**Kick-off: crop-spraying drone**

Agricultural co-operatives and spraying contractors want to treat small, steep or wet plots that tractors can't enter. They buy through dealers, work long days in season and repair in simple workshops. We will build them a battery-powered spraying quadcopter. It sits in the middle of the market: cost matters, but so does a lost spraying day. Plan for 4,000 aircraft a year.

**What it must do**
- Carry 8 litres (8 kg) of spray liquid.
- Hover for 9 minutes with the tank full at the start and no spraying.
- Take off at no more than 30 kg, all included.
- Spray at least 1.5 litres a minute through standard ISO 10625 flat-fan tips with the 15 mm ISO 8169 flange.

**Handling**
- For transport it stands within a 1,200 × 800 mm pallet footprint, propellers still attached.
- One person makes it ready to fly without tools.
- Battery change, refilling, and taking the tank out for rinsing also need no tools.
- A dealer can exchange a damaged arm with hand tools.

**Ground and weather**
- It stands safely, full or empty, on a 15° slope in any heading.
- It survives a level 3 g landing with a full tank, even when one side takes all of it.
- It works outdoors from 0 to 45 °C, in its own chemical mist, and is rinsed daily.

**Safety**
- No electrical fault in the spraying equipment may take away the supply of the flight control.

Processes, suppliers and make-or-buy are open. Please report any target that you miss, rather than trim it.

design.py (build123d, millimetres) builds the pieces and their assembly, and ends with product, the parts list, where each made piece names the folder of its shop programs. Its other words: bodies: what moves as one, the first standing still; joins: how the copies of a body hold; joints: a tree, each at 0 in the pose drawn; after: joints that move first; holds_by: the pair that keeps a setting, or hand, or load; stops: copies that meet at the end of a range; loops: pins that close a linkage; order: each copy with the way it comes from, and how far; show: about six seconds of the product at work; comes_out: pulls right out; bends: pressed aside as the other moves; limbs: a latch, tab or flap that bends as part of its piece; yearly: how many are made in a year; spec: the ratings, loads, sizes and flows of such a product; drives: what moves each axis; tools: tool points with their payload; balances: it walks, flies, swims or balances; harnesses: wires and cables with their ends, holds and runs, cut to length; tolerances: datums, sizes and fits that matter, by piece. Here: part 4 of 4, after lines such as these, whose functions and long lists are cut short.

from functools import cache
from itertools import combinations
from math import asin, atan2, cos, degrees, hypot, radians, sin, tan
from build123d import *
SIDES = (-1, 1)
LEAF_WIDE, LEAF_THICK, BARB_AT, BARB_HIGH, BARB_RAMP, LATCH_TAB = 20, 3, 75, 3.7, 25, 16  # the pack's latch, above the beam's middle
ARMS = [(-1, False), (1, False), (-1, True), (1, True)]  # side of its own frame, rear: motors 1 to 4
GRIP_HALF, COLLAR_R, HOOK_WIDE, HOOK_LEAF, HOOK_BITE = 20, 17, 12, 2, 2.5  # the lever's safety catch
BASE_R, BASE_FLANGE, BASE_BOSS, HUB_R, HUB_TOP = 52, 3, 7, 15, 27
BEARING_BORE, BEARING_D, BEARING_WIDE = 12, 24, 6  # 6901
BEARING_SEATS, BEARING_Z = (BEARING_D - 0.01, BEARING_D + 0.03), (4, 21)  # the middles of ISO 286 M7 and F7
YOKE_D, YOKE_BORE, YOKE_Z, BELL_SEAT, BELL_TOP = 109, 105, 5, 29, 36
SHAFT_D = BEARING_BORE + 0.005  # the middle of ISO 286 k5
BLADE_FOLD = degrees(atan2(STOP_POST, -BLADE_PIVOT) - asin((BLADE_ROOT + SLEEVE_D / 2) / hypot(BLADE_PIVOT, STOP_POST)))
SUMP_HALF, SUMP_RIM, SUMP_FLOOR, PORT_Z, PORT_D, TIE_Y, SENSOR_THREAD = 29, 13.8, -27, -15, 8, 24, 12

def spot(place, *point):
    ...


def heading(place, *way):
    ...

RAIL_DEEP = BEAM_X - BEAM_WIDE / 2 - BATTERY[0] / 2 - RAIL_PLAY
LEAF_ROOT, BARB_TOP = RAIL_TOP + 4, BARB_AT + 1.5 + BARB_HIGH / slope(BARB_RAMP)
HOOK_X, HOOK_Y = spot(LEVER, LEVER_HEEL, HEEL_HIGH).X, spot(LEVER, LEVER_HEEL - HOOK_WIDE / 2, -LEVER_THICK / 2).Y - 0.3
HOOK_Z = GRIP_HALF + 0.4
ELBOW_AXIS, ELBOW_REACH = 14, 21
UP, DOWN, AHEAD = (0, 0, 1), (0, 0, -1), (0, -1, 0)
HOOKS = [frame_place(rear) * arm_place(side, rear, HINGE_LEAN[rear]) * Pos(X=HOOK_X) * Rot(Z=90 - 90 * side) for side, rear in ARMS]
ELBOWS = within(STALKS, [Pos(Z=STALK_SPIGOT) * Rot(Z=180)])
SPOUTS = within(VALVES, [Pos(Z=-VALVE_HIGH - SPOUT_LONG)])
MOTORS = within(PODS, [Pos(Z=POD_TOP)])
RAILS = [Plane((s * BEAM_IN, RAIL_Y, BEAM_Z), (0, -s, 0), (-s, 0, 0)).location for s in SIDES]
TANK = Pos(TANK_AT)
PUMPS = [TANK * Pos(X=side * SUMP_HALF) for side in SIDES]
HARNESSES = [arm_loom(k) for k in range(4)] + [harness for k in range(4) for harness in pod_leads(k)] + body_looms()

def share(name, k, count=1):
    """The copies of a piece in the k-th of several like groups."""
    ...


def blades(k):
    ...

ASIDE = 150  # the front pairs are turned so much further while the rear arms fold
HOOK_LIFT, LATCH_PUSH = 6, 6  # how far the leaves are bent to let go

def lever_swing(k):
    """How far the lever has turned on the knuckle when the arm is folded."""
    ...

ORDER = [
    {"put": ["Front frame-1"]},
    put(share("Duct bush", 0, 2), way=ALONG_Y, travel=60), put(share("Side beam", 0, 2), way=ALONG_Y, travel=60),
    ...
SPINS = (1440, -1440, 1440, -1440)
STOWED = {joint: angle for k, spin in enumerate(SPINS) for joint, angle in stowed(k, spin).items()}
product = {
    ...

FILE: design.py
    "stops": [stop for k in range(4) for stop in (
        {"joint": f"lock {k + 1}", "at": 0, "between": [f"Lock lever-{k + 1}", f"Lock catch-{k + 1}"]},
        {"joint": f"lock {k + 1}", "at": lever_swing(k), "between": [f"Arm tube-{k + 1}", f"Stowage clip-{k + 1}"]},
        *[{"joint": f"blade {k + 1}{letter}", "at": s * BLADE_FOLD, "between": [blades(k)[i], share("Clamp sleeve", k, 4)[2 + (i + (s < 0)) % 2]]}
          for i, letter in enumerate("ab") for s in SIDES])] + [{"joint": "battery", "at": 0, "between": ["Battery-1", "Battery rail-1"]}],
    "bends": [[f"Clip catch-{n}", f"Arm tube-{n}"] for n in range(1, 5)],
    "limbs": [{"name": "pack latch", "of": "Latch rail-1", "box": [(-LEAF_WIDE / 2 - 1, LEAF_ROOT, 0), (LEAF_WIDE / 2 + 1, BARB_TOP + LATCH_TAB + 1, RAIL_DEEP + 5)],
               "at": spot(RAILS[1], 0, LEAF_ROOT, RAIL_DEEP - LEAF_THICK / 2), "axis": heading(RAILS[1], -1, 0, 0), "range": [0, LATCH_PUSH]}]
    + [{"name": f"safety catch {n}", "of": f"Lock catch-{n}", "box": [(-HOOK_WIDE, HOOK_Y - 15, COLLAR_R + 0.2), (HOOK_WIDE, 2, HOOK_Z + 10)],
        "at": spot(hook, 0, 2, HOOK_Z + HOOK_LEAF / 2), "axis": heading(hook, -1, 0, 0), "range": [0, HOOK_LIFT]} for n, hook in enumerate(HOOKS, 1)],
    "drives": [{"joint": f"rotor {n}", "by": [f"Motor stator-{n}", f"Motor rotor-{n}"], "rated": 3.2, "peak": 6.5, "speed": 21600} for n in range(1, 5)],
    "tools": [{"on": "Tank-1", "at": spot(TANK, 0, 15, 150), "payload_kg": 8}],  # the rated fill; the tank has room for 12 litres under its filler
    "balances": True,  # it flies
    "harnesses": HARNESSES,
    "order": ORDER,
    "show": [{"move": {f"rotor {k + 1}": spin for k, spin in enumerate(SPINS)}, "seconds": 3, "steady": True},
             {"move": STOWED | {f"safety catch {n}": HOOK_LIFT for n in range(1, 5)}, "seconds": 0.7},
             {"move": {f"lock {k + 1}": lever_swing(k) - 0.3 for k in (0, 1)}, "seconds": 1},
             {"move": {f"rotor {k + 1}": STOWED[f"rotor {k + 1}"] + ARMS[k][0] * ASIDE for k in (0, 1)}, "seconds": 0.4},
             {"move": {f"lock {k + 1}": lever_swing(k) - 0.3 for k in (2, 3)}, "seconds": 1},
             {"move": {f"rotor {k + 1}": STOWED[f"rotor {k + 1}"] for k in (0, 1)} | {f"safety catch {n}": 0 for n in range(1, 5)}, "seconds": 0.4}],
    "tolerances": {"Motor base": {"features": [{"at": (0, 0, z + BEARING_WIDE / 2), "size": [-0.008, 0.008]} for z in BEARING_Z]},
                   "Motor shaft": {"features": [{"at": (SHAFT_D / 2, 0, BEARING_Z[1]), "size": "js5"}]},
                   "Motor bell": {"features": [{"at": (0, 0, BELL_SEAT), "size": "JS6"}]}},
    "spec": {"grams": 20300, "volts": 51.8, "watts": 3535, "run_hours": 0.15, "use": "outdoor", "celsius": [0, 45], "rpm": 2510,
             "loads": [{"on": f"Motor base-{n}", "newtons": 150, "way": heading(motor, *UP), "at": spot(motor, 0, 0, HUB_TOP)} for n, motor in enumerate(MOTORS, 1)],  # full thrust
             "flows": [{"of": "water", "bar": 0.03, "in": spot(TANK, 0, 0, 25), "out": spot(pump, s * 6, 0, PORT_Z), "bore": 6} for s, pump in zip(SIDES, PUMPS)]
             + [{"of": "water", "bar": 4, "in": spot(ELBOWS[0], ELBOW_REACH - 2, 0, ELBOW_AXIS), "out": spot(SPOUTS[0], 0, 0, -4), "bore": 3}]},
}
